Subject: Ball drone for school soccer leagues

Hello,

We supply indoor drone soccer kits to schools and clubs. Pupils fly radio-controlled drones, each inside its own protective ball, through a goal ring and into one another. We need our own drone for the 200 mm class and expect to sell 5,000 a year. It is a middle-priced product, but schools judge us mainly on what repairs cost.

The ball must measure 200 mm at its widest, within 5 mm. Please aim for 200 g ready to fly; 250 g is the ceiling. Players dodge and climb hard, so it needs lift of at least three times its weight. It has to stand on the hall floor and take off from there.

It must use the packs that schools already own: 11.1 V, 680 mAh, 50 x 22 x 29 mm, 54 g, with an XT30 plug and a four-pin balance plug. One pack should give 0.09 hours of hovering, a little over five minutes. Packs are changed between sets without tools, and charged outside the drone.

Expect constant collisions, and falls from 3 m onto a hard floor, in halls of up to 35 °C. When part of the ball breaks, a teacher should be able to replace just that part with hand tools. Pilots must tell front from rear across a dim hall. The drone has to work with our 2.4 GHz transmitters, and the rotors must stop within a second of losing the link.

The maker is a small plastics and light-metal shop that assembles by hand. Its moulds may have one slide at most, and it can't work carbon-fibre sheet.

Regards,
Purchasing, school leagues

# The design

**1. What the brief asks of the structure**

Flight loads are small. At 250 g, three times the weight is 7.4 N, or 1.8 N a rotor if there are four. The fall governs: 3 m means 7.7 m/s, and at 227 g about 6.7 J (0.227 x 9.81 x 3), which may arrive on a single strut. So the ball should bend and be cheap to mend, and the frame inside should be stiff and held at several points.

**2. Four fixed rotors at the ball's widest level**

Two large rotors on one axis would sweep more air: one 160 mm disc has 20,100 mm², four 71 mm discs have 15,800 mm². But they would need tilting blades or vanes to steer, and those parts would take the knocks. Four direct-driven rotors steer by speed alone.

The motors stand on a 74 mm square, which leaves 3 mm between 71 mm propellers. The blade tips turn within 2 mm of the ball's mid-height and pass the nearest strut by about 6.7 mm. With 76 mm propellers and the same 3 mm between them, that gap would shrink to about 1 mm.

**3. Motor and propeller**

| Per rotor | Needed | Available |
|---|---|---|
| Hover, 227 g | 0.56 N, about 4.5 mN m | 12 mN m lasting |
| Full thrust, 32,000 rpm | 2.1 N, about 17 mN m | 20 mN m peak |

The full-thrust torque comes from the ideal air power, 2.1^1.5 / √(2 x 1.2 x 0.00396) = 31 W. With a blade efficiency of 55% that is 57 W, and 57 / 3,351 rad/s = 17 mN m. Full thrust is therefore for bursts.

A 1404 motor of 4,600 rpm a volt runs free at 51,000 rpm on 11.1 V, which leaves voltage in hand under load. Two ball bearings carry the shaft. Two screws off the axis drive each propeller, so reversing torque can't unscrew it.

**4. A ball of twelve like pieces**

Two half balls would mean fewer joints. But struts near the rim of a half ball face sideways, so their hollows would need many slides, and one broken strut would scrap half the ball.

Instead, twelve pentagon rings with five legs each form the ball. Each is about 100 mm across and comes from one mould without slides. Eleven are red; the white one marks the rear. Polypropylene is light and tough. The struts are 5.5 x 5.1 mm channels with 1.25 mm walls, open inward.

**5. Thirty joints that can be closed and reopened**

Polypropylene glues badly. Fixed pins fail too: the last ring is set on along its own axis, while its legs slope 31.7° from its plane, so pins along them couldn't enter. So the legs butt square, and a loose 2.5 x 10 mm carbon dowel is squeezed across each seam afterwards. It waits in a hollow about 12 mm long in one leg. The holes are 2.4 mm, for a press fit. Clear tape over the seam is a safeguard. To change a ring, the dowels are pushed back.

**6. One plate, held by five clips**

The five lower rings have horizontal top struts 14.7 mm below the ball's centre. With the plate at that height, an 11.4 mm motor brings the propeller to mid-height.

Screwing the plate to bosses on the rings would need a second ring shape. Five nylon clips go round the struts instead, and the rings stay alike. Each clip closes on the plate with one M2 screw.

The plate is 3 mm aluminium 7075-T6. Thrust hardly loads it: even 2.2 N x 52.3 mm over an 8 x 3 mm arm (12 mm³) is under 10 MPa. For the 3 m fall I estimate 380 MPa, still to be tested, against 500 MPa for this alloy. 6061-T6, at about 275 MPa, would stay bent.

**7. Pack below, controller above**

The tray hangs on 5 mm standoffs, which clear the 2 mm screw heads under the plate. A front stop, two cheeks, a rubber pad and two hook-and-loop straps hold the pack. It leaves through the front lower pentagon, which is 52 mm across between opposite limits of its inscribed circle; the pack's end measures 36 mm corner to corner.

The 33 mm board is turned 45°, so each edge faces the arm whose motor it feeds. Silicone grommets keep vibration from its gyroscope.

**8. Front and rear**

A strip of 16 lamps follows the tray's nose. Another of 12 shines through a milky polycarbonate bar at the rear. That bar shares the two rear clip screws, and its post stands on the strut below.

**9. Wiring**

Motor wires lie along the arms, under cloth tape on three and under the capacitor's tie on the fourth. Ties hold the battery leads, capacitor and tail lead, so that no pull reaches the solder. Full throttle may take 30 to 40 A for seconds; the XT30 plug allows 40 A at its peak, which leaves nothing in hand at the upper figure. The current must be measured, and capped by the board if it comes near that.

**Making, for 5,000 drones a year**

- Rings: 60,000 polypropylene mouldings, parted along the struts' flanks, dowel holes drilled in a jig.
- Clips (PA6), tail bar (PC) and tray (PA6-GF30): moulded, one slide each.
- Plate: drilled and routed from sheet in one set-up, tumbled, anodised black.
- Pad: cut from self-adhesive EPDM with a steel-rule die.
- Board: eight layers, made in a panel with rails, because it has no conveyor edges of its own.
- Bought: motors, propellers, dowels, receiver, lamps, straps and fasteners.

**Assembly**

1. Press the nuts into the clips and the grommets into the board. Equip the tray and tail bar.
2. Fit motors, standoffs, board, tray and tail bar to the plate. Solder, tie and tape the wires.
3. Without propellers, test motor directions, the link-loss stop and the disarming after 5 s without throttle.
4. Join the foot ring and five lower rings, and tape the joints.
5. Lower the frame in until the tail post stands on the rear strut. Push on the clips and drive their screws from below.
6. Fit the propellers, then the upper rings, the white one last.
7. Slide in the pack, plug it in and close the straps.

**Check against the brief**

| Target | Verdict |
|---|---|
| 200 mm, within 5 mm | Met: 200 mm over the corners; 187 mm between flat faces |
| Aim of 200 g | Missed: about 227 g by adding up the parts. A thinner plate or rings would suffer in falls; will the leagues accept the weight? |
| Ceiling of 250 g | Within it on that sum, with 23 g left for the stops and heat sink below; weigh the first one with them fitted |
| Lift three times the weight | 4 x 2.1 / 2.23 N = 3.8 by estimate; to be tested |
| Stands and takes off from the floor | Met: it stands on a pentagon whose sides are 29 mm from the axis, with the pack centred 2 mm behind that axis and the motors evenly round it |
| 0.09 h hover | 80% of 7.55 Wh at 65 W gives 0.093 h. The stops and heat sink below may add 5 g together: 65 W x (232 / 227)^1.5 = 67 W, or 0.09 h. Weigh them, then test |
| The schools' pack, changed without tools | At exactly 22 mm wide it has 0.2 mm to spare between the cheeks. Soft packs vary and swell, so the schools' packs must be measured and the cheeks set wider to suit. Straps and plugs only; reaching them through the 52 mm openings is to be tested |
| 3 m fall | Missed at the propellers by the estimate below, as a strut can reach a blade; the rest to be tested |
| Constant collisions | Missed at the propellers: the 0.4 J that closes their gap is reached at about 1.9 m/s (√(2 x 0.4 / 0.227)), so the stops below must serve here too; wear of joints and clips to be tested |
| Replace one broken part of the ball | To be tested: it takes fine pliers, a 2 mm pin to drive the dowels back, new tape and, at a clip, a hex key, but each dowel needs an estimated 210 N. A lever tool, or an easier fit that still grips after the plastic has crept, must be worked out first |
| Front and rear in a dim hall | To be tested |
| 2.4 GHz link, stop within 1 s | Receiver fitted, but it must share your transmitters' radio protocol: which one is it? Stop to be tested |
| 35 °C | Missed in still air by the board's estimate below; to be tested |
| Middle price, cheap repairs | Not costed; the drone's price and those of a spare ring, propeller and plate have to be worked out before release |

Weak spots, and what must change:

- About 130 N on the strut beside a propeller could close the 6.7 mm gap; that takes 0.4 J, and a fall brings 6.7 J. The struck blade could throw splinters, so each propeller needs a stop on the frame that meets the strut first. It leads the blow into the plate, so its strength and weight must be worked out together with the plate's 380 MPa.
- In still air at the motors' rated load, I estimate that the board rises 91 °C. That is 126 °C in a 35 °C hall, against 125 °C for its chips. The propellers' wash should help; the first board must be measured. It needs a heat sink, sized for still air at 35 °C.
- There is no fuse or switch, as is usual on drones of this size, so the motors must be disarmed by radio before anyone reaches inside to pull the plug. In case the pilot forgets, the board's software, which the model doesn't include, must also disarm them by itself after 5 s without throttle. Even a fall from 10 m takes only 1.4 s, so this won't cut in during flight.
- The aluminium plate weighs about 34 g, a seventh of the whole drone.

Neither the stops nor the heat sink is in the model that follows yet; the first two points hold up its release.

design.py (build123d, millimetres) builds the pieces and their assembly, and ends with product, the parts list, where each made piece names the folder of its shop programs. Its other words: bodies: what moves as one, the first standing still; joins: how the copies of a body hold; joints: a tree, each at 0 in the pose drawn; flexible: thin and springy; cables: drawn only; order: each copy with the way it comes from, and how far; show: about six seconds of the product at work; in_place: wound, tied or threaded where it sits; yearly: how many are made in a year; spec: the ratings, loads, sizes and flows of such a product; drives: what moves each axis; balances: it walks, flies, swims or balances. Part 1 of 2:

FILE: design.py
"""Caged soccer drone, 200 mm class. The nose points to -y, so the drone's own left is +x."""
import functools
import math

from build123d import *


UP = (Align.CENTER, Align.CENTER, Align.MIN)
DOWN = (Align.CENTER, Align.CENTER, Align.MAX)


def sin(degrees):
    return math.sin(math.radians(degrees))


def cos(degrees):
    return math.cos(math.radians(degrees))


def tan(degrees):
    return math.tan(math.radians(degrees))


# ---- Cage: a truncated icosahedron of twelve like segments
EDGE, LINK = 42, 34.5  # a pentagon's edge; the jointed edge between two pentagons
STRUT_W, CROWN, RIM = 5.5, 2.75, -2.35  # a strut's width; its outer and inner face, from its centre line
CROWN_R, RIM_R, CROTCH_R, KNEE_R = 2.5, 1, 2.5, 8
CAGE_WALL, CHANNEL_DRAFT = 1.25, 2
RIB, RIB_PITCH, RIB_PROUD = 0.8, 10.4, 0.3
LEG_CELL = 10.6  # the hollow under a leg, from the node; it runs on under the wrap, so that the dowel can be laid in it
PIN_D, PIN_L, PIN_LEAD = 2.5, 10, 0.3  # two legs butt square, and a carbon dowel is pushed across the seam from one hollow
PIN_STROKE = 10.7  # from where the dowel is laid in, to its place
SOCKET_D, SOCKET_L = 2.4, 6.5  # drilled from the leg's end into its hollow, 0.1 tight on the dowel
WRAP_L, WRAP_T = 15, 0.25
SEAT_TILT = math.degrees(math.atan(2))  # between the axes of two neighbouring segments
LEG_DROP = SEAT_TILT / 2
NODE_R = EDGE / (2 * sin(36))
APOTHEM = NODE_R * cos(36)
FACE_R = (LINK + 2 * EDGE) * sin(72) - EDGE * sin(LEG_DROP)  # ball's centre to a pentagon
CENTRE_Z = FACE_R + CROWN
JOINT = Pos(0, NODE_R, 0) * Rot(-LEG_DROP, 0, 0) * Pos(0, LINK / 2, 0)  # a leg's end: y along the leg, z outward
PIN = Pos(0, 0, (CROWN + RIM) / 2) * Rot(90, 0, 0)  # a dowel in its joint: z runs into the leg

# ---- Screws
M2, M2_PITCH, M2_CLEAR = 2, 0.4, 2.2
NUT_AF, NUT_H = 4, 1.6
SUNK_D = 4.5  # an ISO 10642 head

# ---- Clips, on the top struts of the five lower segments
CLIP_W, CLIP_WALL, CLIP_DRAFT = 9, 1.3, 0.5
LOOP_R, LOOP_IN = 2.95, 0.35  # the loop's bore, 0.25 tight across the strut, and how far its centre lies inside the strut's centre line
CLIP_SCREW, CLIP_TAIL = 8.7, 4.3  # loop's centre to the screw; screw to the end of the tabs
CLIP_BOSS_D, CLIP_BOSS_H = 8, 1.5
NUT_GRIP, NUT_LEAD = 0.05, 0.3  # the nut is pressed into its pocket
CLIP_SEATS = [(-90, 0), (-18, -10), (54, -10), (126, 10), (198, 10)]  # bearing from +x, and shift along the strut
CLIP_R = (FACE_R - LOOP_IN) * sin(SEAT_TILT) + APOTHEM * cos(SEAT_TILT)
CLIP_Z = CENTRE_Z - (FACE_R - LOOP_IN) * cos(SEAT_TILT) + APOTHEM * sin(SEAT_TILT)
CLIPS = [Rot(0, 0, bearing) * Pos(CLIP_R - CLIP_SCREW, shift, CLIP_Z) for bearing, shift in CLIP_SEATS]
TIPS = [(clip.position.X, clip.position.Y) for clip in CLIPS]

# ---- Main plate
PLATE_T, PLATE_CORNER = 3, 1.8
PLATE_Z, DECK_Z = CLIP_Z - PLATE_T / 2, CLIP_Z + PLATE_T / 2
MOTOR_XY = 37
MOTOR_R = MOTOR_XY * math.sqrt(2)
BAR_W, TIP_D, MOTOR_PAD = 5.5, 7.5, 19
ARM_W, ROOT_W = 8, 11  # each arm widens round its standoff's screw
HUB_W, HUB_CORNER, HUB_HOLE = 34, 4.25, 21  # the plate's middle
PEG_D, PEG_AT = 2, 7  # holes for the tail bar's pegs, along the rear bars from their tips
SHAFT_RELIEF = 4.5
STANDOFF_XY, STANDOFF_L = 16, 5

# ---- Motor 1404: four M2 on a 9 mm circle, 2 mm shaft with a 1.5 mm stud, two M2 at 5 mm for the propeller
BELL_D, BELL_BORE, MOTOR_H = 18.2, 16.6, 11.4
BELL_SKIRT, BELL_UNDER, BELL_TOP, PROP_SEAT_D = 3, 9, 10.2, 8
BASE_D, BASE_T, MOTOR_PCD = 15.7, 2.5, 9
TUBE_D, TUBE_H = 6, 8.2
STATOR_D, STATOR_H, STATOR_Z, TEETH, TOOTH_W = 14, 4, 3.8, 9, 1.2
MAGNETS, MAGNET_T, MAGNET_ARC = 12, 1.1, 24
SHAFT_D, BEARING_D, BEARING_W, BEARING_Z = 2, 5, 2.5, 1
CIRCLIP_D, CIRCLIP_T, GROOVE_D = 3.4, 0.4, 1.5
STUD_D, STUD_L, PROP_SCREWS = 1.5, 4.5, 5
# name: the arm's bearing from +x, the hand (1 turns anticlockwise), the bearing of the first blade
ROTORS = {"front left": (-45, -1, 208), "rear left": (45, 1, 275), "rear right": (135, -1, 273), "front right": (225, 1, 332)}

# ---- Propeller: a stock 2.8 inch three-blade one with the T mount, 1.5 mm bore and two M2 at 5 mm
PROP_D, BLADES, PROP_HUB_D, PROP_HUB_H, PROP_BORE, PROP_DRAFT = 71, 3, 10.5, 6, 1.55, 0.7
PROP_SCREW_TURN = -25  # the screws' line, from the first blade
PROP_POCKET_D, PROP_POCKET_AT, PROP_POCKET_H = 2.4, 3, 4.5
BLADE_CAMBER, BLADE_CREASE = 0.05, 3  # the thick root ends in a crease at that row
BLADE_TRAIL, BLADE_LEAD, BLADE_PEAK = 0.25, 0.35, 0.65  # thickness behind each rounded edge; the thickest place, as a part of the chord from the trailing edge
# radius, y and z of the leading edge, y and z of the trailing edge, thickness
BLADE = [(3, 2.2, 4.2, -2.4, 1.2, 1.9), (6.3, 3.4, 4.5, -3.8, 0.6, 1.8), (9.6, 4.9, 4.7, -5.6, 0.1, 1.6), (12.9, 5.7, 4.8, -6.2, 0, 1.2),
         (16.2, 6, 4.8, -6.2, 0.1, 1.15), (19.5, 6, 4.8, -6, 0.3, 1.1), (22.8, 5.8, 4.7, -5.7, 0.6, 1), (26.1, 5.3, 4.6, -5.4, 0.9, 0.9),
         (29.4, 4.7, 4.3, -5.1, 1.2, 0.8), (32.7, 3.5, 3.9, -4.8, 1.5, 0.7), (36, 1.4, 3.3, -4.2, 1.8, 0.55)]

# ---- Controller board and its posts: the 25.5 mm pattern of small flight controllers
BOARD_W, BOARD_T, BOARD_CORNER, STACK, BOARD_HOLE, BOARD_TURN = 33, 1.6, 3, 25.5, 3, 45
SPACER_D, SPACER_H = 6, 1.6  # a round press nut, which clamps its screw to the plate
SHANK_D, SHANK_L, SHANK_SEAT = 3.5, 1, 1.2  # its knurled shank, and the depth of its seat
GROMMET_D, GROMMET_UNDER, GROMMET_OVER = 4.4, 4.2, 1.6  # as fitted
GROMMET_SQUEEZE = 0.3  # at each end
BOARD_Z = DECK_Z + SPACER_H + GROMMET_UNDER
BOARD = Pos(0, 0, BOARD_Z) * Rot(0, 0, BOARD_TURN)
POSTS = [(STACK / math.sqrt(2) * cos(a), STACK / math.sqrt(2) * sin(a)) for a in (0, 90, 180, 270)]
PAD_LINE = 15.5  # the solder pads' distance from the board's middle
PHASE_AT = [8.3, 4.6, 0.9]  # each motor's three pads, along their edge
# the solder pads, in the board's coordinates
PHASE_PADS = {"front left": [(a, -PAD_LINE) for a in PHASE_AT], "rear left": [(PAD_LINE, -a) for a in PHASE_AT],
              "rear right": [(-a, PAD_LINE) for a in PHASE_AT], "front right": [(-PAD_LINE, a) for a in PHASE_AT]}
POWER_PADS, POWER_PAD_D, POWER_HOLE = [(8.4, 13), (3.4, 13)], 3, 2.1  # plus, minus
SIGNAL_AT = [-2 - 1.6 * k for k in range(6)]
TAIL_PADS = [(-PAD_LINE, a) for a in SIGNAL_AT[2:5]]  # ground, data, 5 V
RADIO_PADS = [(a, -PAD_LINE) for a in SIGNAL_AT[:3]]  # ground, 4.5 V, serial data
FRONT_PADS = [(a, -PAD_LINE) for a in SIGNAL_AT[3:]]  # ground, 5 V, data
SPARE_PADS = [(PAD_LINE, -a) for a in SIGNAL_AT[1:5]]  # ground, 3.3 V and the processor's two programming lines
# The USB micro-B socket, underneath, is turned off its arm's line, so that a straight plug of the standard's largest grip, 10.6 x 8.5, passes the motor
USB_AT, USB_TURN = (-13.4, -6.25), 13

# ---- Battery tray; its z = 0 is the top of the floor
TRAY_Z = PLATE_Z - STANDOFF_L
TRAY_T, TRAY_W, TRAY_NOSE, TRAY_ARC, TRAY_DRAFT = 1.5, 43, 30, 34, 1
TRAY_RIM_T, TRAY_RIM_H, TRAY_BOSS_D, TRAY_BOSS_H = 1.3, 2.6, 6.4, 5.5
TRAY_FILLET = TRAY_T / 2  # where the stops, the bosses and the rim stand on the floor
HEAD_WELL = 4.2  # each screw's head lies deep in its boss, above the pad's face
CHEEK_L, CHEEK_H, CHEEK_PLAY = 24, 8.5, 0.2  # the pack's side stops
STOP_Y, STOP_W, STOP_H, STOP_SLOT = -23, 25, 10.5, (4.5, 2)
WING_X, WING_Y, WING_L = 29.5, -14.5, 12  # the receiver's shelf
LIGHT_W, LIGHT_T, LIGHT_ARC, LIGHT_LEDS = 2.7, 0.4, 76, 16
PAD_W, PAD_L, PAD_T, PAD_CORNER = 20, 32, 2, 2
PACK_W, PACK_L, PACK_H = 22, 50, 29
PACK_Y, PACK_Z = STOP_Y + PACK_L / 2, TRAY_Z - TRAY_T - PAD_T - PACK_H
STRAP_W, STRAP_T, LONG_STRAP_X = 16, 1.2, -3
STRAP_SLOT = (18.5, 2)
XT30_W, XT30_T, XT30_L, XT30_IN = 10.2, 5.2, 13.7, 5.7  # XT30 plug pair
XT30_AT = (-(PACK_W + XT30_T) / 2, -4, PACK_Z + 17)
BALANCE = (12.4, 4.1, 7.6)  # JST XH housing, four pins
BALANCE_AT = (LONG_STRAP_X, STOP_Y + PACK_L + BALANCE[1] / 2, PACK_Z + 12)
RECEIVER, RECEIVER_X = (10, 12, 2.8), 24.5
CAP_D, CAP_L, CAP_AT, CAP_TIE_AT = 8, 12, 26, 30
TIE_W, TIE_T, TIE_HEAD = 2.5, 1, (5, 4.7, 3.6)
TIE_AT = 16  # the ties on the two rear bars, from their motors
TAPE_AT, TAPE_L, TAPE_T = 35.5, 12, 0.3
PHASE_D, POWER_D, SIGNAL_D = 1.1, 2.2, 0.9  # 26, 18 and 30 AWG
TWIST_D = 2  # the tail light's three wires together
# where the capacitor's tie holds each lead, across its arm and above the deck
PHASE_TIED = [(4.1, 1.75), (3.4, 0.6), (-3.4, 0.6)]
POWER_TIED = [(-(ARM_W + POWER_D) / 2, z) for z in (-1.9, 0.3)]  # plus, minus
TAIL_TIED = ((CAP_D + TWIST_D) / 2 * cos(35), CAP_D / 2 + (CAP_D + TWIST_D) / 2 * sin(35))

# ---- Tail bar: an arc through the two rear clip screws; its z = 0 is the underside
TAIL_W, TAIL_H, TAIL_END_H, TAIL_WALL, TAIL_DRAFT = 6.5, 9.5, 7, 1.3, 1
TAIL_FILLET = TAIL_WALL / 2  # in the channel's corners, and where the beam's ends stand on the ears
TAIL_HALF_ARC = 90 - CLIP_SEATS[2][0]
TAIL_R = TIPS[2][0] / sin(TAIL_HALF_ARC)
TAIL_Y = TIPS[2][1] - TAIL_R * cos(TAIL_HALF_ARC)
TAIL_BODY_ARC, EAR_ARC, EAR_T = 32, 39, 1.5
TAIL_Z = PLATE_Z - CLIP_WALL - EAR_T
POST_W, POST_T, POST_WINDOW, POST_ROOT_R = 7.3, 2, (5, 2.7), 2.5
POST_Y, POST_FOOT_R = TAIL_Y + TAIL_R - TAIL_W / 2, 3.25
TONGUE_W, PEG_L, PEG_GRIP = 4, 2, 0.05  # a tongue on each ear carries a peg that is pressed into the plate, as a pilot until the rear clips' screws clamp it
TAIL_NOTCH, TAIL_NOTCH_ARC = (3.6, 5), 29.5
TAIL_LIGHT_W, TAIL_LIGHT_ARC, TAIL_LEDS, TAIL_LIGHT_Z = 4, 54, 12, 3
TAIL_LIGHT_OUT = TAIL_WALL - TAIL_W / 2 + (TAIL_LIGHT_Z + TAIL_LIGHT_W / 2) * tan(TAIL_DRAFT)


def seat(ring, k=0):
    """A segment's place. ring: 0 the foot, 1 lower, 2 upper, 3 the top."""
    tilt = Rot(0, 0, 72 * k) * Rot(-SEAT_TILT, 0, 0) * Rot(0, 0, 180) if ring in (1, 2) else Location()
    return Pos(0, 0, CENTRE_Z) * Rot(180 * (ring < 2), 0, 0) * tilt * Pos(0, 0, FACE_R)


SEATS = [seat(0), *(seat(1, k) for k in range(5)), *(seat(2, k) for k in range(1, 5)), seat(3), seat(2)]  # the last is the white one
BUTTS = [(i, j, a * Rot(0, 0, 72 * k) * JOINT) for i, a in enumerate(SEATS) for j, b in enumerate(SEATS) for k in range(5)
         if i < j and any(((a * Rot(0, 0, 72 * k) * JOINT).position - (b * Rot(0, 0, 72 * n) * JOINT).position).length < 1 for n in range(5))]
POST_FOOT = next(butt.position for _, _, butt in BUTTS if abs(butt.position.X) < 1 and butt.position.Y > 0 and NODE_R < butt.position.Z < TAIL_Z)


# ================================================================ Cage
@functools.cache
def dome(level):
    """All that lies under a surface at that level above the struts' centre lines: flat over the ring, falling along each leg."""
    knee, far = NODE_R + level * tan(LEG_DROP / 2), 2 * NODE_R
    with BuildPart() as under:
        with BuildSketch(Plane.YZ) as side:
            Polygon((-far, -NODE_R), (far, -NODE_R), (far, level - (far - knee) * tan(LEG_DROP)), (knee, level), (-far, level), align=None)
            fillet(side.vertices().sort_by_distance((knee, level, 0))[0], KNEE_R)
        one = extrude(amount=far, both=True)
        for k in range(1, 5):
            add(one.rotate(Axis.Z, 72 * k), mode=Mode.INTERSECT)
    return under.part


def on_each_leg(shape):
    return [Rot(0, 0, 72 * k) * JOINT * shape for k in range(5)]


def leg_socket():
    """The dowel's hole through a leg's end, with its lead-in."""
    with BuildPart() as socket:
        with Locations(PIN):
            Cylinder(SOCKET_D / 2, SOCKET_L, align=UP)
            Cone(SOCKET_D / 2 + PIN_LEAD, SOCKET_D / 2, PIN_LEAD, align=UP)
    return socket.part


@functools.cache
def segment_body():
    """The pentagon ring with its five square-ended legs, before it is hollowed."""
    reach = (LINK / 2 + 2 * STRUT_W) * cos(LEG_DROP)
    with BuildPart() as beyond:
        Box(2 * STRUT_W, LINK, 2 * STRUT_W, align=(Align.CENTER, Align.MIN, Align.CENTER))
    with BuildPart() as body:
        with BuildSketch(Plane.XY.offset(-NODE_R / 2)) as plan:
            RegularPolygon(APOTHEM + STRUT_W / 2, 5, major_radius=False, rotation=90)
            with PolarLocations(NODE_R + reach / 2, 5, 90):
                Rectangle(reach, STRUT_W)
            RegularPolygon(APOTHEM - STRUT_W / 2, 5, major_radius=False, rotation=90, mode=Mode.SUBTRACT)
            fillet([v for v in plan.vertices() if Vector(v).length < NODE_R + STRUT_W], CROTCH_R)
        extrude(amount=NODE_R)
        add(dome(CROWN), mode=Mode.INTERSECT)
        add(dome(RIM), mode=Mode.SUBTRACT)
        for way, radius in ((1, CROWN_R), (-1, RIM_R)):
            walls = [e for f in body.faces() if abs(f.normal_at().Z) < 0.01 and f.center().length < NODE_R + reach - 1 for e in f.edges()]
            fillet([e for f in body.faces() if way * f.normal_at().Z > 0.5 for e in f.edges() if e in walls], radius)
        add(on_each_leg(beyond.part), mode=Mode.SUBTRACT)
        with BuildSketch(Plane.XY.offset(RIM)):  # the cross ribs stand a little proud of the rim
            with PolarLocations(APOTHEM, 5, -90):
                with GridLocations(1, RIB_PITCH, 1, 4):
                    Rectangle(STRUT_W - 2 * RIM_R - 0.2, RIB - 0.1)
        extrude(amount=-RIB_PROUD)
    return body.part


def channel(plane, length, cells, floor):
    """The hollow of one strut, which runs along the plane's normal, cut into cells between its ribs."""
    half = STRUT_W / 2 - CAGE_WALL
    with BuildPart() as hollow:
        with BuildSketch(plane) as section:
            with Locations((0, RIM - 1.5)):
                Trapezoid(2 * half + 0.1, CROWN - CAGE_WALL - RIM + 1.5, 90 - CHANNEL_DRAFT, align=(Align.CENTER, Align.MIN))
            fillet(section.vertices().group_by(Axis.Y)[-1], half - 0.2)
        extrude(amount=length, both=True)
        with BuildSketch(Plane.XY.offset(floor)):
            for cell in cells:
                Polygon(*cell, align=None)
        extrude(amount=CROWN - floor, taper=1, mode=Mode.INTERSECT)
    return hollow.part


@functools.cache
def segment_hollows():
    """The cells inside the struts: five to an edge and one to a leg; three ribs meet in a Y at each node."""
    w, y, tip = STRUT_W / 2, -APOTHEM, EDGE / 2 - RIB * 0.6
    ribs = [RIB_PITCH * (k - 1.5) for k in range(4)]
    cells = [[(a + RIB / 2, y - w), (b - RIB / 2, y - w), (b - RIB / 2, y + w), (a + RIB / 2, y + w)] for a, b in zip(ribs, ribs[1:])]
    end = [(ribs[-1] + RIB / 2, y - w), (tip - w / tan(63), y - w), (tip, y), (tip - w / tan(54), y + w), (ribs[-1] + RIB / 2, y + w)]
    edge = channel(Plane((0, y, 0), (0, 1, 0), (1, 0, 0)), EDGE / 2, [*cells, end, [(-a, b) for a, b in end[::-1]]], RIM - 2)
    root = NODE_R + RIB * 0.4
    cell = [(0, root), (w, root + w / tan(63)), (w, NODE_R + LEG_CELL), (-w, NODE_R + LEG_CELL), (-w, root + w / tan(63))]
    leg = channel(Plane((0, NODE_R, 0), (-1, 0, 0), (0, cos(LEG_DROP), -sin(LEG_DROP))), LINK / 2, [cell], RIM - LEG_CELL)
    return [cell.rotate(Axis.Z, 72 * k) for k in range(5) for cell in (*edge.solids(), *leg.solids())]


def make_cage_segment():
    with BuildPart() as segment:
        add(segment_body())
        add([*segment_hollows(), *on_each_leg(leg_socket())], mode=Mode.SUBTRACT)
    return segment.part


def make_joint_dowel():
    with BuildPart() as dowel:
        Cylinder(PIN_D / 2, PIN_L)
        chamfer(dowel.edges().filter_by(GeomType.CIRCLE), PIN_LEAD)
    return dowel.part


def make_joint_wrap():
    with BuildPart() as wrap:
        with BuildSketch(Plane.XZ) as section:
            with Locations((0, (CROWN + RIM) / 2)):
                Rectangle(STRUT_W, CROWN - RIM)
            fillet(section.vertices().group_by(Axis.Y)[-1], CROWN_R)
            fillet(section.vertices().group_by(Axis.Y)[0], RIM_R)
            strut = section.face()
            offset(amount=WRAP_T)
            add(strut, mode=Mode.SUBTRACT)
        extrude(amount=WRAP_L / 2, both=True)
    return wrap.part


@functools.cache
def clip_body():
    """Loop, tabs and boss. The screw is at the origin, and the loop lies toward +x."""
    with BuildPart() as clip:
        with BuildSketch(Plane.XZ) as side:
            with Locations((CLIP_SCREW, 0)):
                Circle(LOOP_R + CLIP_WALL)
                Rectangle(CLIP_SCREW + CLIP_TAIL, PLATE_T + 2 * CLIP_WALL, align=(Align.MAX, Align.CENTER))
                Circle(LOOP_R, mode=Mode.SUBTRACT)
                Rectangle(2 * CLIP_SCREW, PLATE_T, align=(Align.MAX, Align.CENTER), mode=Mode.SUBTRACT)
            necks = [v for v in side.vertices() if 0 < v.X < CLIP_SCREW]
            fillet([v for v in necks if abs(v.Y) > PLATE_T / 2 + 0.1], 1.5)
            fillet([v for v in side.vertices() if v.X > 0 and abs(v.Y) < PLATE_T / 2 + 0.1], 0.6)
            chamfer([v for v in side.vertices() if v.X < 0 and abs(v.Y) < PLATE_T / 2 + 0.1], 0.6)  # lead-in for the strut
        extrude(amount=CLIP_W / 2, both=True, taper=CLIP_DRAFT)
        with BuildSketch(Plane.XY.offset(PLATE_T / 2 + CLIP_WALL / 2)):
            Circle(CLIP_BOSS_D / 2)
        extrude(amount=CLIP_WALL / 2 + CLIP_BOSS_H, taper=5)
        fillet(clip.faces().filter_by(Plane.XY).sort_by(Axis.Z)[-1].edges(), 0.5)
    return clip.part


def clip_holes():
    """The screw's hole, and the pocket that grips its nut and keeps it from turning."""
    with BuildPart() as holes:
        Cylinder(M2_CLEAR / 2, PLATE_T + 2 * CLIP_WALL + 1)
        for height, lead in ((0, 0), (CLIP_BOSS_H - NUT_LEAD, 0), (CLIP_BOSS_H, NUT_LEAD)):
            with BuildSketch(Plane.XY.offset(PLATE_T / 2 + CLIP_WALL + height)):
                RegularPolygon((NUT_AF - NUT_GRIP) / 2 + lead, 6, major_radius=False)
        loft(ruled=True)
    return holes.part


def make_cage_clip():
    with BuildPart() as clip:
        add(clip_body())
        add(clip_holes(), mode=Mode.SUBTRACT)
    return clip.part


# ================================================================ Frame
MOTORS = [(MOTOR_R * cos(arm), MOTOR_R * sin(arm)) for arm, _, _ in ROTORS.values()]
STANDOFFS = [(STANDOFF_XY * i, STANDOFF_XY * j) for i, j in ((1, -1), (1, 1), (-1, 1), (-1, -1))]
ARMS = [Pos(0, 0, DECK_Z) * Rot(0, 0, arm) for arm, _, _ in ROTORS.values()]
REAR_BARS = [Pos(*MOTORS[k], DECK_Z) * Rot(0, 0, math.degrees(math.atan2(TIPS[k + 1][1] - MOTORS[k][1], TIPS[k + 1][0] - MOTORS[k][0]))) for k in (1, 2)]
BAR_TIES = [bar * Pos(TIE_AT, 0, 0) for bar in REAR_BARS]
PEGS = [tuple((bar * Pos(math.dist(MOTORS[1], TIPS[2]) - PEG_AT, 0, 0)).position)[:2] for bar in REAR_BARS]
MOTOR_HOLES = [(MOTOR_PCD / 2 * cos(a), MOTOR_PCD / 2 * sin(a)) for a in (45, 135, 225, 315)]


@functools.cache
def plate_outline():
    bars = [*zip(MOTORS, TIPS[1:]), (MOTORS[0], TIPS[0]), (MOTORS[3], TIPS[0])]
    with BuildSketch() as outline:
        RectangleRounded(HUB_W, HUB_W, HUB_CORNER, rotation=BOARD_TURN)
        for turn in (45, -45):
            Rectangle(2 * MOTOR_R, ARM_W, rotation=turn)
            SlotCenterToCenter(2 * math.hypot(*STANDOFFS[0]), ROOT_W, rotation=turn)
        with Locations(*MOTORS):
            RegularPolygon(MOTOR_PAD / 2, 8, major_radius=False, rotation=22.5)
        for start, end in bars:
            run = Vector(end) - Vector(start)
            with Locations(Vector(start) + run / 2):
                Rectangle(run.length, BAR_W, rotation=math.degrees(math.atan2(run.Y, run.X)))
        with Locations(*TIPS):
            Circle(TIP_D / 2)
        offset(amount=PLATE_CORNER)
        offset(amount=-PLATE_CORNER)  # out and in again rounds every inside corner for the cutter
    return outline.sketch


def make_main_plate():
    with BuildPart() as plate:
        extrude(plate_outline(), amount=PLATE_T)
        with Locations(*TIPS):
            Hole(M2_CLEAR / 2)
        with Locations(*PEGS):
            Hole(PEG_D / 2)
        with Locations((0, 0, PLATE_T)):
            with Locations(*POSTS):
                CounterBoreHole(M2_CLEAR / 2, SHANK_D / 2, SHANK_SEAT)
            with Locations(*STANDOFFS):
                CounterSinkHole(M2_CLEAR / 2, SUNK_D / 2, counter_sink_angle=90)
        with Locations(*MOTORS):
            Hole(SHAFT_RELIEF / 2)
            with Locations(*MOTOR_HOLES):
                Hole(M2_CLEAR / 2)
        Hole(HUB_HOLE / 2)
    return plate.part


def make_controller_board():
    with BuildPart() as board:
        with BuildSketch():
            RectangleRounded(BOARD_W, BOARD_W, BOARD_CORNER)
            with GridLocations(STACK, STACK, 2, 2):
                Circle(BOARD_HOLE / 2, mode=Mode.SUBTRACT)
            with Locations(*POWER_PADS):
                Circle(POWER_HOLE / 2, mode=Mode.SUBTRACT)
        extrude(amount=BOARD_T)
    return board.part


def stop_slots():
    """The two slots through the battery's front stop."""
    with BuildPart() as slots:
        with BuildSketch(Plane.XZ.offset(-STOP_Y - 0.5)):
            with Locations((0, -STOP_H * 0.62)):
                with GridLocations(STOP_W * 0.6, 1, 2, 1):
                    SlotOverall(*STOP_SLOT)
        extrude(amount=TRAY_T + 1)
    return slots.part


def make_battery_tray(slots=True):
    front_slot, rear_slot = STOP_Y - TRAY_T - STRAP_SLOT[1] / 2, STOP_Y + PACK_L + STRAP_SLOT[1] / 2
    with BuildPart() as tray:
        with BuildSketch(Plane.XY.offset(-TRAY_T)) as floor:
            with Locations((0, TRAY_ARC - TRAY_NOSE)):
                Circle(TRAY_ARC)
            with Locations((0, 1)):
                Rectangle(TRAY_W, 2 * TRAY_NOSE + 3, mode=Mode.INTERSECT)
        extrude(amount=TRAY_T)
        with BuildSketch():  # the rim that carries the front light
            with Locations((0, TRAY_ARC - TRAY_NOSE)):
                Circle(TRAY_ARC)
                Circle(TRAY_ARC - TRAY_RIM_T, mode=Mode.SUBTRACT)
            Rectangle(TRAY_W, 2 * TRAY_NOSE, align=(Align.CENTER, Align.MAX), mode=Mode.INTERSECT)
        extrude(amount=TRAY_RIM_H)
        fillet(tray.edges().filter_by(GeomType.CIRCLE).group_by(SortBy.RADIUS)[0].sort_by(Axis.Z)[0], TRAY_FILLET)
        with BuildSketch(Plane.XY.offset(-TRAY_T)):  # the receiver's shelf
            with Locations((WING_X, WING_Y)):
                RectangleRounded(WING_X / 2, WING_L, 1, align=(Align.MAX, Align.CENTER))
        extrude(amount=TRAY_T)
        with BuildSketch(Plane.XY.offset(-TRAY_T)):  # the pack's front stop
            with Locations((0, STOP_Y - TRAY_T / 2)):
                Rectangle(STOP_W, TRAY_T)
        extrude(amount=TRAY_T - STOP_H, taper=TRAY_DRAFT)
        fillet(tray.faces().sort_by(Axis.Z)[0].edges().filter_by(Axis.Y), 1)
        with BuildSketch(Plane.XY.offset(-TRAY_T)):  # its side stops
            with GridLocations(PACK_W + CHEEK_PLAY + TRAY_T, 1, 2, 1):
                SlotOverall(CHEEK_L, TRAY_T, rotation=90)
        extrude(amount=TRAY_T - CHEEK_H, taper=TRAY_DRAFT)
        fillet(tray.edges().filter_by_position(Axis.Z, -CHEEK_H - 0.01, -CHEEK_H + 0.01).filter_by(lambda e: abs(e.center().Y) < CHEEK_L / 2 + 1), 0.5)
        with BuildSketch(Plane.XY.offset(-TRAY_T)):
            with Locations(*STANDOFFS):
                Circle(TRAY_BOSS_D / 2)
                Circle(HEAD_WELL / 2, mode=Mode.SUBTRACT)
        extrude(amount=TRAY_T - TRAY_BOSS_H, taper=TRAY_DRAFT)
        underside = tray.faces().filter_by_position(Axis.Z, -TRAY_T - 0.01, -TRAY_T + 0.01).sort_by(SortBy.AREA)[-1]
        fillet([e for root in underside.inner_wires() for e in root.edges()], TRAY_FILLET)
        with BuildSketch():  # the long strap's slots
            with Locations((LONG_STRAP_X, front_slot), (LONG_STRAP_X, rear_slot)):
                SlotOverall(*STRAP_SLOT)
        extrude(amount=TRAY_T + TRAY_FILLET, both=True, mode=Mode.SUBTRACT)
        with Locations(*STANDOFFS):
            Hole(M2_CLEAR / 2)
        if slots:
            add(stop_slots(), mode=Mode.SUBTRACT)
    return tray.part


def make_grip_pad():
    with BuildPart() as pad:
        with BuildSketch():
            RectangleRounded(PAD_W, PAD_L, PAD_CORNER)
        extrude(amount=PAD_T)
    return pad.part


def on_tail(arc, out=0.0):
    """A point of the tail bar's arc, so many degrees from its middle and so far outside its centre line."""
    return ((TAIL_R + out) * sin(arc), TAIL_Y + (TAIL_R + out) * cos(arc))


def tail_band(inner, outer, arc):
    """The plan of a stretch of the tail bar's arc."""
    with BuildSketch() as plan:
        with BuildLine():
            ThreePointArc(on_tail(-arc, outer), on_tail(0, outer), on_tail(arc, outer))
            Line(on_tail(arc, outer), on_tail(arc, inner))
            ThreePointArc(on_tail(arc, inner), on_tail(0, inner), on_tail(-arc, inner))
            Line(on_tail(-arc, inner), on_tail(-arc, outer))
        make_face()
    return plan.sketch


def beyond_tail(way):
    """The room over an ear, beyond the beam's end wall, whose foot is rounded."""
    top = TAIL_H + 1
    with BuildPart() as beyond:
        with BuildSketch(Plane((*on_tail(way * TAIL_BODY_ARC), 0), (way * cos(TAIL_BODY_ARC), -sin(TAIL_BODY_ARC), 0), (-sin(TAIL_BODY_ARC), -way * cos(TAIL_BODY_ARC), 0))) as side:
            Polygon((-EAR_T * tan(TAIL_DRAFT), EAR_T), (TAIL_W, EAR_T), (TAIL_W, top), (-top * tan(TAIL_DRAFT), top), align=None)
            fillet(side.vertices().sort_by_distance((0, EAR_T, 0))[0], TAIL_FILLET)
        extrude(amount=TAIL_W, both=True)
    return beyond.part


def tail_beam(inset):
    """The arched beam, or with an inset the channel inside it."""
    side, x = TAIL_W / 2 - inset, on_tail(TAIL_BODY_ARC, TAIL_W)[0]
    end = TAIL_BODY_ARC - math.degrees(inset / TAIL_R)
    with BuildPart() as beam:
        with BuildSketch(Plane.XZ.offset(-TAIL_Y)):
            with Locations((TAIL_R, 0)):
                Trapezoid(2 * side, TAIL_H + 1, 90 - TAIL_DRAFT, align=(Align.CENTER, Align.MIN))
        revolve(axis=Axis((0, TAIL_Y, 0), (0, 0, 1)), revolution_arc=180)
        with BuildSketch(Plane.XZ):
            with BuildLine():
                Polyline((-x, TAIL_END_H - inset), (-x, 0), (x, 0), (x, TAIL_END_H - inset))
                ThreePointArc((x, TAIL_END_H - inset), (0, TAIL_H - inset), (-x, TAIL_END_H - inset))
            make_face()
        extrude(amount=-TAIL_R, mode=Mode.INTERSECT)
        if inset:
            for way in (1, -1):
                split(bisect_by=Plane((*on_tail(way * end), 0), z_dir=(-way * cos(end), sin(end), -tan(TAIL_DRAFT))))
            fillet(beam.edges().filter_by_position(Axis.Z, EAR_T, TAIL_H), TAIL_FILLET)
        else:
            fillet(beam.edges().filter_by_position(Axis.Z, TAIL_END_H, TAIL_H + 1).sort_by(SortBy.LENGTH)[-2:], TAIL_WALL)
            add([beyond_tail(1), beyond_tail(-1)], mode=Mode.SUBTRACT)
    return beam.part


def post_window():
    with BuildPart() as window:
        with Locations((0, POST_Y, -POST_WINDOW[1])):
            Box(POST_WINDOW[0], 2 * POST_T, POST_WINDOW[1])
    return window.part


@functools.cache
def tail_body():
    """Beam, ears, pegs and post, before the channel, the notches and the holes."""
    side, foot = TAIL_W / 2, POST_FOOT.Z - TAIL_Z
    with BuildPart() as post:
        with BuildSketch(Plane.XZ.offset(-POST_Y)) as front:
            Trapezoid(POST_W, -foot, 90 - TAIL_DRAFT / 2, rotation=180, align=(Align.CENTER, Align.MIN))
            Rectangle(2 * POST_W, EAR_T, align=(Align.CENTER, Align.MIN))
            fillet([v for v in front.vertices() if abs(v.X) < POST_W - 1 and abs(v.Y) < 0.1], POST_ROOT_R)
        extrude(amount=POST_T / 2, both=True)
        with BuildSketch(Plane.YZ):
            Polygon((POST_Y - POST_T / 2, EAR_T), (POST_Y - POST_T / 2, 0), (POST_Y - POST_T / 2 - foot * tan(TAIL_DRAFT / 2), foot),
                    (POST_Y + POST_T / 2 + foot * tan(TAIL_DRAFT / 2), foot), (POST_Y + POST_T / 2, 0), (POST_Y + POST_T / 2, EAR_T), align=None)
        extrude(amount=2 * POST_W, both=True, mode=Mode.INTERSECT)
        with Locations((0, POST_FOOT.Y, foot)):  # its foot leans on the rear strut's wrap
            Cylinder(POST_FOOT_R, 2 * POST_W, rotation=(0, 90, 0), mode=Mode.SUBTRACT)
            Box(2 * POST_W, 4 * POST_FOOT_R, POST_FOOT_R, mode=Mode.SUBTRACT)
    with BuildPart() as bar:
        add([tail_beam(0), post.part])
        with BuildSketch():  # the ears under the rear clips
            add(tail_band(-side, side, EAR_ARC))
            add(tail_band(-TAIL_W, TAIL_W, TAIL_BODY_ARC), mode=Mode.SUBTRACT)
            with Locations(on_tail(EAR_ARC), on_tail(-EAR_ARC)):
                Circle(side)
            for tip, peg in zip(TIPS[2:4], PEGS):
                SlotCenterPoint((Vector(tip) + Vector(peg)) / 2, peg, TONGUE_W)
        extrude(amount=EAR_T)
        with Locations(*((*peg, EAR_T) for peg in PEGS)):  # the clip's lower tab slides in under the plate, up to this boss
            Cylinder(TONGUE_W / 2, CLIP_WALL, align=UP)
            Cylinder((PEG_D + PEG_GRIP) / 2, CLIP_WALL + PEG_L, align=UP)
        chamfer(bar.edges().filter_by(GeomType.CIRCLE).filter_by(lambda e: e.radius < PEG_D * 0.6).group_by(Axis.Z)[-1], 0.3)
    return bar.part


@functools.cache
def tail_hollows():
    """The channel for the light strip, open below, a notch for its lead at each end, and the screw holes."""
    with BuildPart() as hollows:
        add(tail_beam(TAIL_WALL))
        with BuildSketch():
            for arc in (-TAIL_NOTCH_ARC, TAIL_NOTCH_ARC):
                with Locations(on_tail(arc, -TAIL_W / 2)):
                    Rectangle(TAIL_NOTCH[0], 3 * TAIL_WALL, rotation=-arc)
        extrude(amount=TAIL_NOTCH[1], taper=3)
        with Locations(*TIPS[2:4]):
            Cylinder(M2_CLEAR / 2, EAR_T, align=UP)
    return hollows.part


def make_tail_bar():
    with BuildPart() as bar:
        add(tail_body())
        add([tail_hollows(), post_window()], mode=Mode.SUBTRACT)
    return bar.part


# ================================================================ Bought: propellers
def blade_line(row, part, side=0):
    """A point of a blade's section: part 0 is the trailing edge and 1 the leading; side 1 the top, -1 the underside, 0 between them."""
    r, lead_y, lead_z, trail_y, trail_z, thick = row
    chord = math.hypot(lead_y - trail_y, lead_z - trail_z)
    bow = 4 * part * (1 - part)
    slope = (lead_z - trail_z + BLADE_CAMBER * chord * (4 - 8 * part)) / (lead_y - trail_y)
    edge, span = (BLADE_LEAD, 1 - BLADE_PEAK) if part > BLADE_PEAK else (BLADE_TRAIL, BLADE_PEAK)
    depth = (thick - (thick - edge) * ((part - BLADE_PEAK) / span) ** 2) * math.hypot(1, slope)
    return (r, trail_y + (lead_y - trail_y) * part, trail_z + (lead_z - trail_z) * part + BLADE_CAMBER * chord * bow + side * depth / 2)


def blade_section(row):
    with BuildLine() as section:
        top, under = (Spline(*(blade_line(row, k / 6, side) for k in range(7))) for side in (1, -1))
        for end, nose in ((0, -BLADE_TRAIL / 4), (1, BLADE_LEAD / 3)):
            ThreePointArc(top @ end, Vector(blade_line(row, end)) + (0, nose, 0), under @ end)
    return Face(section.wire())


@functools.cache
def propeller_body():
    with BuildPart() as blade:
        for rows in (BLADE[:BLADE_CREASE + 1], BLADE[BLADE_CREASE:]):
            loft([blade_section(row) for row in rows])
        Cylinder(PROP_D / 2, 4 * PROP_HUB_H, mode=Mode.INTERSECT)
    with BuildPart() as body:
        Cone(PROP_HUB_D / 2, PROP_HUB_D / 2 - PROP_HUB_H * tan(PROP_DRAFT), PROP_HUB_H, align=UP)
        fillet(body.edges().sort_by(Axis.Z)[-1], 0.6)
        with PolarLocations(0, BLADES):
            add(blade.part)
    return body.part


def propeller_holes():
    with BuildPart() as holes:
        Cylinder(PROP_BORE / 2, PROP_HUB_H, align=UP)
        Cone(PROP_BORE / 2 + 0.3, PROP_BORE / 2, 0.3, align=UP)  # lead-in for the shaft
        with PolarLocations(PROP_SCREWS / 2, 2, PROP_SCREW_TURN):
            Cone(M2_CLEAR / 2 + 0.02, M2_CLEAR / 2 - 0.04, PROP_HUB_H, align=UP)
        with PolarLocations(PROP_POCKET_AT, 2, PROP_SCREW_TURN + 90):
            Cone(PROP_POCKET_D / 2, PROP_POCKET_D / 2 - 0.1, PROP_POCKET_H, align=UP)
    return holes.part


def make_propeller_ccw():
    with BuildPart() as propeller:
        add(propeller_body())
        add(propeller_holes(), mode=Mode.SUBTRACT)
    return propeller.part


def make_propeller_cw():
    with BuildPart() as propeller:
        add(make_propeller_ccw())
        mirror(about=Plane.XZ, mode=Mode.REPLACE)
    return propeller.part


# ================================================================ Bought: the motor's parts
def make_motor_base():
    with BuildPart() as base:
        with BuildSketch():
            Circle(BASE_D / 2)
            with PolarLocations(BASE_D / 2, 4, 45):
                Circle(BASE_D / 6, mode=Mode.SUBTRACT)
        extrude(amount=BASE_T)
        Cylinder(TUBE_D / 2, TUBE_H, align=UP)
        Hole(BEARING_D / 2 - 0.4)
        with Locations((0, 0, BEARING_Z + BEARING_W), (0, 0, TUBE_H + BEARING_Z)):
            Cylinder(BEARING_D / 2, BEARING_Z + BEARING_W, align=DOWN, mode=Mode.SUBTRACT)
        with PolarLocations(MOTOR_PCD / 2, 4):
            Hole(M2 / 2)
    return base.part


def make_motor_stator():
    with BuildPart() as stator:
        with BuildSketch(Plane.XY.offset(STATOR_Z)):
            Circle(STATOR_D / 2)
            Circle(STATOR_D / 2 - 0.5, mode=Mode.SUBTRACT)
            with PolarLocations(STATOR_D / 2, TEETH, 180 / TEETH):
                Rectangle(2, 0.9, mode=Mode.SUBTRACT)
            with PolarLocations(STATOR_D / 4, TEETH):
                Rectangle(STATOR_D / 2 - 0.4, TOOTH_W)
            Circle(TUBE_D / 2 + 0.7)
            Circle(TUBE_D / 2, mode=Mode.SUBTRACT)
        extrude(amount=STATOR_H)
    return stator.part


def make_motor_winding():
    root, length, deep = TUBE_D / 2 + 0.9, 2.3, 0.7
    with BuildPart() as winding:
        with BuildSketch(*(Plane.YZ.rotated((0, 0, 360 * k / TEETH)).offset(root) for k in range(TEETH))):
            with Locations((0, STATOR_Z + STATOR_H / 2)):
                RectangleRounded(TOOTH_W + 2 * deep, STATOR_H + 2 * deep, deep)
                Rectangle(TOOTH_W, STATOR_H, mode=Mode.SUBTRACT)
        extrude(amount=length)
        with BuildSketch(Plane.XY.offset(STATOR_Z - deep - 0.2)):  # the wires that link the coils
            Circle(root + 1)
            Circle(root + 0.4, mode=Mode.SUBTRACT)
        extrude(amount=0.5)
    return winding.part


def make_motor_bearing():
    with BuildPart() as bearing:
        Cylinder(BEARING_D / 2, BEARING_W, align=UP)
        Hole(SHAFT_D / 2)
    return bearing.part


def make_motor_bell():
    r, bore = BELL_D / 2, BELL_BORE / 2
    with BuildPart() as bell:
        with BuildSketch(Plane.XZ):
            Polygon((SHAFT_D / 2, TUBE_H), (SHAFT_D * 0.7, TUBE_H), (SHAFT_D * 0.7, BELL_UNDER), (bore, BELL_UNDER), (bore, BELL_SKIRT), (r, BELL_SKIRT), (r, BELL_TOP - 0.9),
                    (r - 0.5, BELL_TOP - 0.4), (PROP_SEAT_D / 2 + 0.5, BELL_TOP + 0.3), (PROP_SEAT_D / 2, MOTOR_H), (SHAFT_D / 2, MOTOR_H), align=None)
        revolve()
        with BuildSketch(Plane.XY.offset(BELL_UNDER)) as windows:
            Circle(bore - 0.5)
            Circle(PROP_SEAT_D / 2 + 0.7, mode=Mode.SUBTRACT)
            with PolarLocations(r / 2, 6):
                Rectangle(r, 1.4, mode=Mode.SUBTRACT)
            fillet(windows.vertices(), 0.7)
        extrude(amount=MOTOR_H, mode=Mode.SUBTRACT)
        with Locations((0, 0, MOTOR_H)):
            with PolarLocations(PROP_SCREWS / 2, 2):
                Hole(M2 / 2, MOTOR_H - BELL_UNDER)
    return bell.part


def make_motor_magnet():
    with BuildPart() as magnet:
        with BuildSketch(Plane.XZ):
            with Locations((BELL_BORE / 2 - MAGNET_T / 2, STATOR_Z + STATOR_H / 2)):
                Rectangle(MAGNET_T, STATOR_H + 0.5)
        revolve(revolution_arc=MAGNET_ARC)
    return magnet.part


def make_motor_shaft():
    with BuildPart() as shaft:
        with Locations((0, 0, MOTOR_H)):
            Cylinder(SHAFT_D / 2, MOTOR_H - 0.2, align=DOWN)
            Cylinder(STUD_D / 2, STUD_L, align=UP)
        chamfer(shaft.edges().sort_by(Axis.Z)[-1], 0.2)
        with BuildSketch(Plane.XY.offset(BEARING_Z)):
            Circle(SHAFT_D)
            Circle(GROOVE_D / 2, mode=Mode.SUBTRACT)
        extrude(amount=-CIRCLIP_T, mode=Mode.SUBTRACT)
    return shaft.part


def make_motor_circlip():
    with BuildPart() as circlip:
        with BuildSketch(Plane.XY.offset(BEARING_Z)):
            Circle(CIRCLIP_D / 2)
            Circle(GROOVE_D / 2, mode=Mode.SUBTRACT)
            Rectangle(CIRCLIP_D, GROOVE_D * 0.8, align=(Align.MIN, Align.CENTER), mode=Mode.SUBTRACT)
        extrude(amount=-CIRCLIP_T)
    return circlip.part


# ================================================================ Bought: fasteners
def make_cap_screw(length):
    with BuildPart() as screw:
        Cylinder(1.9, 2, align=UP)
        Cylinder(M2 / 2, length, align=DOWN)
        chamfer([screw.edges().sort_by(Axis.Z)[k] for k in (0, -1)], 0.2)
        with BuildSketch(Plane.XY.offset(2)):
            RegularPolygon(0.75, 6, major_radius=False)
        extrude(amount=-1.1, mode=Mode.SUBTRACT)
    return screw.part


def make_button_screw(length):
    with BuildPart() as screw:
        with BuildSketch(Plane.XZ):
            with BuildLine():
                Polyline((1, 1.2), (0, 1.2), (0, -length), (M2 / 2 - 0.2, -length), (M2 / 2, 0.2 - length), (M2 / 2, 0), (1.85, 0), (1.85, 0.3))
                RadiusArc((1.85, 0.3), (1, 1.2), -1.8)
            make_face()
        revolve()
        with BuildSketch(Plane.XY.offset(1.2)):
            RegularPolygon(0.65, 6, major_radius=False)
        extrude(amount=-0.9, mode=Mode.SUBTRACT)
    return screw.part


def make_sunk_screw(length):
    with BuildPart() as screw:
        Cone(M2 / 2, SUNK_D / 2, (SUNK_D - M2) / 2, align=DOWN)
        Cylinder(M2 / 2, length, align=DOWN)
        chamfer(screw.edges().sort_by(Axis.Z)[0], 0.2)
        with BuildSketch():
            RegularPolygon(0.65, 6, major_radius=False)
        extrude(amount=-0.9, mode=Mode.SUBTRACT)
    return screw.part


def make_hexagon(height, collar=0.0):
    """An M2 nut or standoff; with a collar, a lock nut."""
    with BuildPart() as nut:
        Cylinder(0.59 * NUT_AF, height, align=UP)
        chamfer(nut.edges().filter_by(GeomType.CIRCLE), 0.3)
        with BuildSketch():
            RegularPolygon(NUT_AF / 2, 6, major_radius=False)
        extrude(amount=height, mode=Mode.INTERSECT)
        if collar:
            with Locations((0, 0, height)):
                Cone(1.9, 1.6, collar, align=UP)
        Hole(M2 / 2)
    return nut.part


def make_spacer():
    with BuildPart() as spacer:
        Cylinder(SPACER_D / 2, SPACER_H, align=UP)
        Cylinder(SHANK_D / 2, SHANK_L, align=DOWN)
        fillet(spacer.edges().sort_by(Axis.Z)[-1], 0.6)
        chamfer(spacer.edges().sort_by(Axis.Z)[0], 0.2)
        Hole(M2 / 2)
    return spacer.part


def make_grommet():
    with BuildPart() as grommet:
        Cylinder(GROMMET_D / 2, GROMMET_UNDER + GROMMET_SQUEEZE, align=DOWN)
        Cylinder(BOARD_HOLE / 2, BOARD_T, align=UP)
        with Locations((0, 0, BOARD_T)):
            Cylinder(GROMMET_D / 2, GROMMET_OVER + GROMMET_SQUEEZE, align=UP)
        chamfer([grommet.edges().sort_by(Axis.Z)[k] for k in (0, -1)], 0.3)
        Hole(M2 / 2)
    return grommet.part


def band(corners, thick):
    """The section of a band that is drawn tight round those corners."""
    with BuildSketch() as loop:
        inside = Polygon(*corners, align=None)
        offset(amount=thick)
        add(inside, mode=Mode.SUBTRACT)
    return loop.sketch


def bundle(width, top, height):
    """A bar of the plate with wires on top, seen along it; z = 0 is the deck."""
    return [(-width / 2, 0), (-width / 2, -PLATE_T), (width / 2, -PLATE_T), (width / 2, 0), (top / 2, height), (-top / 2, height)]


def hull(circles, sides=24):
    """The corners of a band round circles (y, z, diameter); a sharp corner has the diameter 0."""
    step, corners = 360 / sides, []
    reach = [max(y * cos(step * k) + z * sin(step * k) + d / 2 for y, z, d in circles) for k in range(sides + 1)]
    for k in range(sides):
        along = (reach[k + 1] - reach[k] * cos(step)) / sin(step)
        corners.append((reach[k] * cos(step * k) - along * sin(step * k), reach[k] * sin(step * k) + along * cos(step * k)))
    return [b for a, b in zip(corners, corners[1:] + corners[:1]) if math.dist(a, b) > 0.01]


def make_arm_tape():
    with BuildPart() as tape:
        extrude(Plane.YZ * band(bundle(ARM_W, 4 * PHASE_D, PHASE_D + 0.3), TAPE_T), amount=TAPE_L / 2, both=True)
    return tape.part


def make_cable_tie(corners, head):
    """A tie round those corners in the yz plane, with its head at that place."""
    with BuildPart() as tie:
        with Locations((0, *head)):
            Box(TIE_HEAD[1], TIE_HEAD[2], TIE_HEAD[0])
        fillet(tie.edges(), 0.5)
        extrude(Plane.YZ * band(corners, TIE_T), amount=TIE_W / 2, both=True)
    return tie.part


def make_capacitor_tie():
    """It draws the can, the battery leads and the tail light's lead down on the arm."""
    held = [(-ARM_W / 2, -PLATE_T, 0), (ARM_W / 2, -PLATE_T, 0), (0, CAP_D / 2, CAP_D), (*TAIL_TIED, TWIST_D), *((*p, POWER_D) for p in POWER_TIED), *((*p, PHASE_D) for p in PHASE_TIED)]
    return make_cable_tie(hull(held), ((ARM_W + TIE_HEAD[2]) / 2 + 0.4, -PLATE_T - 1))


def make_bar_tie():
    return make_cable_tie(bundle(BAR_W, TWIST_D, TWIST_D), (-(BAR_W + TIE_HEAD[2] + 0.2) / 2, -PLATE_T))


def make_receiver_tie():
    y, z = WING_L / 2, RECEIVER[2]
    return make_cable_tie([(-y, -TRAY_T), (y, -TRAY_T), (y, z), (-y, z)], (-y - TIE_HEAD[2] / 2 - 0.1, -1))


def make_cross_strap():
    edge, top, low = TRAY_W / 2, TRAY_Z + STRAP_T, PACK_Z
    plug = (XT30_AT[0] - XT30_T / 2, XT30_AT[2] - XT30_W / 2)
    with BuildPart() as webbing:
        with BuildSketch(Plane.XZ):
            add(band([(-edge, TRAY_Z), (-edge, TRAY_Z - TRAY_T), plug, (-PACK_W / 2, low), (LONG_STRAP_X - STRAP_W / 2 + 0.5, low - STRAP_T), (LONG_STRAP_X + STRAP_W / 2, low - STRAP_T), (PACK_W / 2, low),
                      (edge, TRAY_Z - TRAY_T), (edge, TRAY_Z), (LONG_STRAP_X + STRAP_W / 2, top), (LONG_STRAP_X - STRAP_W / 2, top)], STRAP_T))
            with BuildLine():  # the free end
                Spline((LONG_STRAP_X + STRAP_W / 2 - 2, low - 2 * STRAP_T), (PACK_W / 2 + 6, low - 0.5), (edge + 0.5, low + 4), (edge + 1, low + 11))
            trace(line_width=STRAP_T)
        extrude(amount=STRAP_W / 2, both=True)
    return webbing.part

def make_long_strap():
    front, rear = STOP_Y - TRAY_T - 0.2, STOP_Y + PACK_L + 0.2
    plug, half = rear + BALANCE[1] - 0.2, BALANCE[2] / 2
    with BuildPart() as webbing:
        with BuildSketch(Plane.YZ):
            add(band([(front, TRAY_Z), (front, TRAY_Z - STOP_H), (STOP_Y, PACK_Z), (rear - 0.2, PACK_Z), (plug, BALANCE_AT[2] - half), (plug, BALANCE_AT[2] + half), (rear, TRAY_Z - TRAY_T - 1), (rear, TRAY_Z)], STRAP_T))
        extrude(amount=STRAP_W / 2, both=True)
    return webbing.part


# ================================================================ Bought: electrics
def make_battery():
    with BuildPart() as pack:
        Box(PACK_W, PACK_L, PACK_H, align=UP)
        fillet(pack.edges(), 1.5)
    return pack.part


def xt30_outline(inset):
    with BuildSketch(Plane.XZ) as outline:
        Rectangle(XT30_T - 2 * inset, XT30_W - 2 * inset)
        chamfer(outline.vertices().group_by(Axis.Y)[-1], 1.3 - inset / 2)  # the key
    return outline.sketch


def make_power_plug():
    with BuildPart() as plug:
        extrude(xt30_outline(0), amount=-XT30_L)
        extrude(Pos(0, XT30_L) * xt30_outline(0.6), amount=XT30_IN, mode=Mode.SUBTRACT)
    return plug.part


def make_battery_plug():
    with BuildPart() as plug:
        extrude(Pos(0, XT30_L) * xt30_outline(0), amount=XT30_IN - XT30_L)
        extrude(Pos(0, XT30_L) * xt30_outline(0.62), amount=XT30_IN)
    return plug.part


def make_balance_plug():
    with BuildPart() as plug:
        Box(*BALANCE)
        with Locations((0, 0, -BALANCE[2] / 2)):
            with GridLocations(2.5, 1, 4, 1):
                Box(1, 1, 4, align=UP, mode=Mode.SUBTRACT)
    return plug.part


def make_receiver():
    with BuildPart() as receiver:
        Box(*RECEIVER, align=UP)
        fillet(receiver.edges().filter_by(Axis.Y), 0.8)
    return receiver.part


def make_capacitor():
    with BuildPart() as can:
        Cylinder(CAP_D / 2, CAP_L, align=UP)
        fillet(can.edges().filter_by(GeomType.CIRCLE), 0.6)
        with Locations((0, 0, 2)):
            Torus(CAP_D / 2 + 0.3, 0.6, mode=Mode.SUBTRACT)  # the crimp over the seal
    return can.part


def make_light_strip(radius, arc, width, leds):
    """A flexible strip bent round z, with its middle on +x; its lamps face outward."""
    with BuildPart() as strip:
        with BuildSketch(Plane.XZ.rotated((0, 0, -arc / 2))):
            with Locations((radius + LIGHT_T / 2, 0)):
                Rectangle(LIGHT_T, width)
        revolve(revolution_arc=arc)
        with PolarLocations(radius + LIGHT_T + 0.2, leds, -arc / 2 * (1 - 1 / leds), arc):
            Box(0.6, width * 0.6, width * 0.6)
    return strip.part


# ================================================================ Wiring
def at(place, x, y, z):
    return (place * Pos(x, y, z)).position


def on_pad(pad, d):
    return at(BOARD, *pad, BOARD_T + d / 2)


COLOURS = {"black": "black rubber", "red": "#e03038 plastic", "yellow": "#e8d820 plastic", "white": "#f0f0f0 plastic", "blue": "#2858c8 plastic"}


def wire(d, colour, *points):
    points = [Vector(p) for p in points]
    ways = [(b - a).normalized() for a, b in zip([points[0], *points], [*points[1:], points[-1]])]
    return {"d": d, "finish": COLOURS[colour], "through": [["frame", [round(v, 2) for v in p], [round(v, 3) for v in way]] for p, way in zip(points, ways)]}


def phase_wires():
    """Three from each motor, flat along its arm and up to the board; on the capacitor's arm they lie beside the can."""
    flat, top = PHASE_D / 2 + 0.05, BOARD_Z + BOARD_T - DECK_Z
    for arm, name in zip(ARMS, ROTORS):
        for k, pad in enumerate(PHASE_PADS[name]):
            end = on_pad(pad, PHASE_D)
            across = (arm.inverse() * Pos(end)).position.Y
            side = math.copysign(1, (arm.inverse() * Pos(on_pad(PHASE_PADS[name][0], 0))).position.Y)
            y, z = PHASE_TIED[k] if name == "rear right" else ((1 - k) * 1.2, flat)
            way = [(MOTOR_R - BASE_D / 2, (1 - k) * 1.2 * side, 1.2), (TAPE_AT + TAPE_L / 2, (y + (1 - k) * 1.2) * side / 2, z), (TAPE_AT + 1, y * side, z), (TAPE_AT - TAPE_L / 2, y * side, z + 0.1),
                   (25.5, y * side * 1.1 + across * 0.15, z + 1.1), (21.5, y * side * 0.5 + across * 0.7, 4.4), (18.4, across, top + 0.2)]
            yield wire(PHASE_D, "black", *(at(arm, *p) for p in way), end)


def power_wires():
    """Board to plug: down the arm's flank, through the capacitor's tie, and on below the plate. Plug to pack, capacitor to board, and the pack's balance leads."""
    x, y, z = XT30_AT
    rear = STOP_Y + PACK_L
    for pad, (side, high), colour, s in zip(POWER_PADS, POWER_TIED, ("red", "black"), (1, -1)):
        pin = z - 2.5 * s
        on_arm = [(17, -pad[0] - 0.4 + 0.4 * s, 8.4), (21.2 - 1.1 * s, -7.4 - 1.4 * s, 5), (24.8 - 0.6 * s, -7.2 - 0.4 * s, high + 0.9), (CAP_TIE_AT - 1, side, high), (CAP_TIE_AT + 2, side, high),
                  (37.5 - s, side + 0.2, -4.4 - 0.9 * s), (40 - s, -0.5, -8.2 - 0.8 * s), (38.5, 7, -8.5 - 1.2 * s)]
        yield wire(POWER_D, colour, on_pad(pad, POWER_D), *(at(ARMS[2], *p) for p in on_arm),
                   (-37, 14, 72.5 - 1.2 * s), (-44, 9, 71.5 - 1.2 * s), (-49, 3, 67 - 1.2 * s), (-43, -3, 62 - 1.3 * s), (-31, -6, 60 - 1.4 * s), (-23, -13, 58.5 - 1.8 * s), (x - 1.5, -12, pin), (x, y, pin))
        yield wire(POWER_D, colour, (x, y + 2 * XT30_L - XT30_IN, pin), (x - 0.5, rear + 1, pin), (x + 4, rear + 11, pin + 2), (0, rear + 14, pin + 4), (8, rear + 9, pin + 6), (8, rear, pin + 6))
        yield wire(0.8, colour, at(ARMS[2], CAP_AT, -1.75 * s, CAP_D / 2 + 1), at(ARMS[2], 22, -1.5 - 2.3 * s, 6), at(ARMS[2], 18, -5.4 - 2 * s, 7.9), on_pad((pad[0], PAD_LINE), 0.8))
    for k, colour in enumerate(("black", "blue", "yellow", "red")):
        px, py, pz = BALANCE_AT[0] + 2.5 * (k - 1.5), BALANCE_AT[1], BALANCE_AT[2] + BALANCE[2] / 2
        yield wire(SIGNAL_D, colour, (px, py, pz), (px, py - 0.8, pz + 4), (px, rear, pz + 9))


def tail_lead_way():
    """Over the board, through the capacitor's tie, taut under the motor's pad, through the tie under the rear bar, and over that bar into the tail's notch."""
    under = -PLATE_T - TWIST_D / 2
    over_board = [at(BOARD, x, y, BOARD_T + z) for x, y, z in ((-12.1, -4.2, 2.3), (-7.8, 0.7, 3.2), (-3.9, 6.7, 3.2), (-2.4, 13.5, 2.5))]
    on_arm = [(20, 3, 8.4), (CAP_AT, *TAIL_TIED), (CAP_TIE_AT + 1, *TAIL_TIED), (35.5, 5.6, 4.2), (39, 6.4, -0.8), (43.5, 7, under - 0.2), (MOTOR_R, 7.7, under - 0.1), (59, 4.6, under - 0.1)]
    on_bar = [(-3, 0.2, under), (1.5, 0, under), (5, 3.2, under + 0.3), (6, 4.9, -0.8), (6.8, 2.2, 1.5), (8, -3, 1.5)]
    notch = [(*on_tail(-TAIL_NOTCH_ARC, out), TAIL_Z + TAIL_LIGHT_Z + lift) for out, lift in ((-TAIL_W / 2 - 1.5, 0.3), (-1.5, 0))]
    return Spline(*over_board, *(at(ARMS[2], *p) for p in on_arm), *(at(BAR_TIES[1], *p) for p in on_bar), *notch)
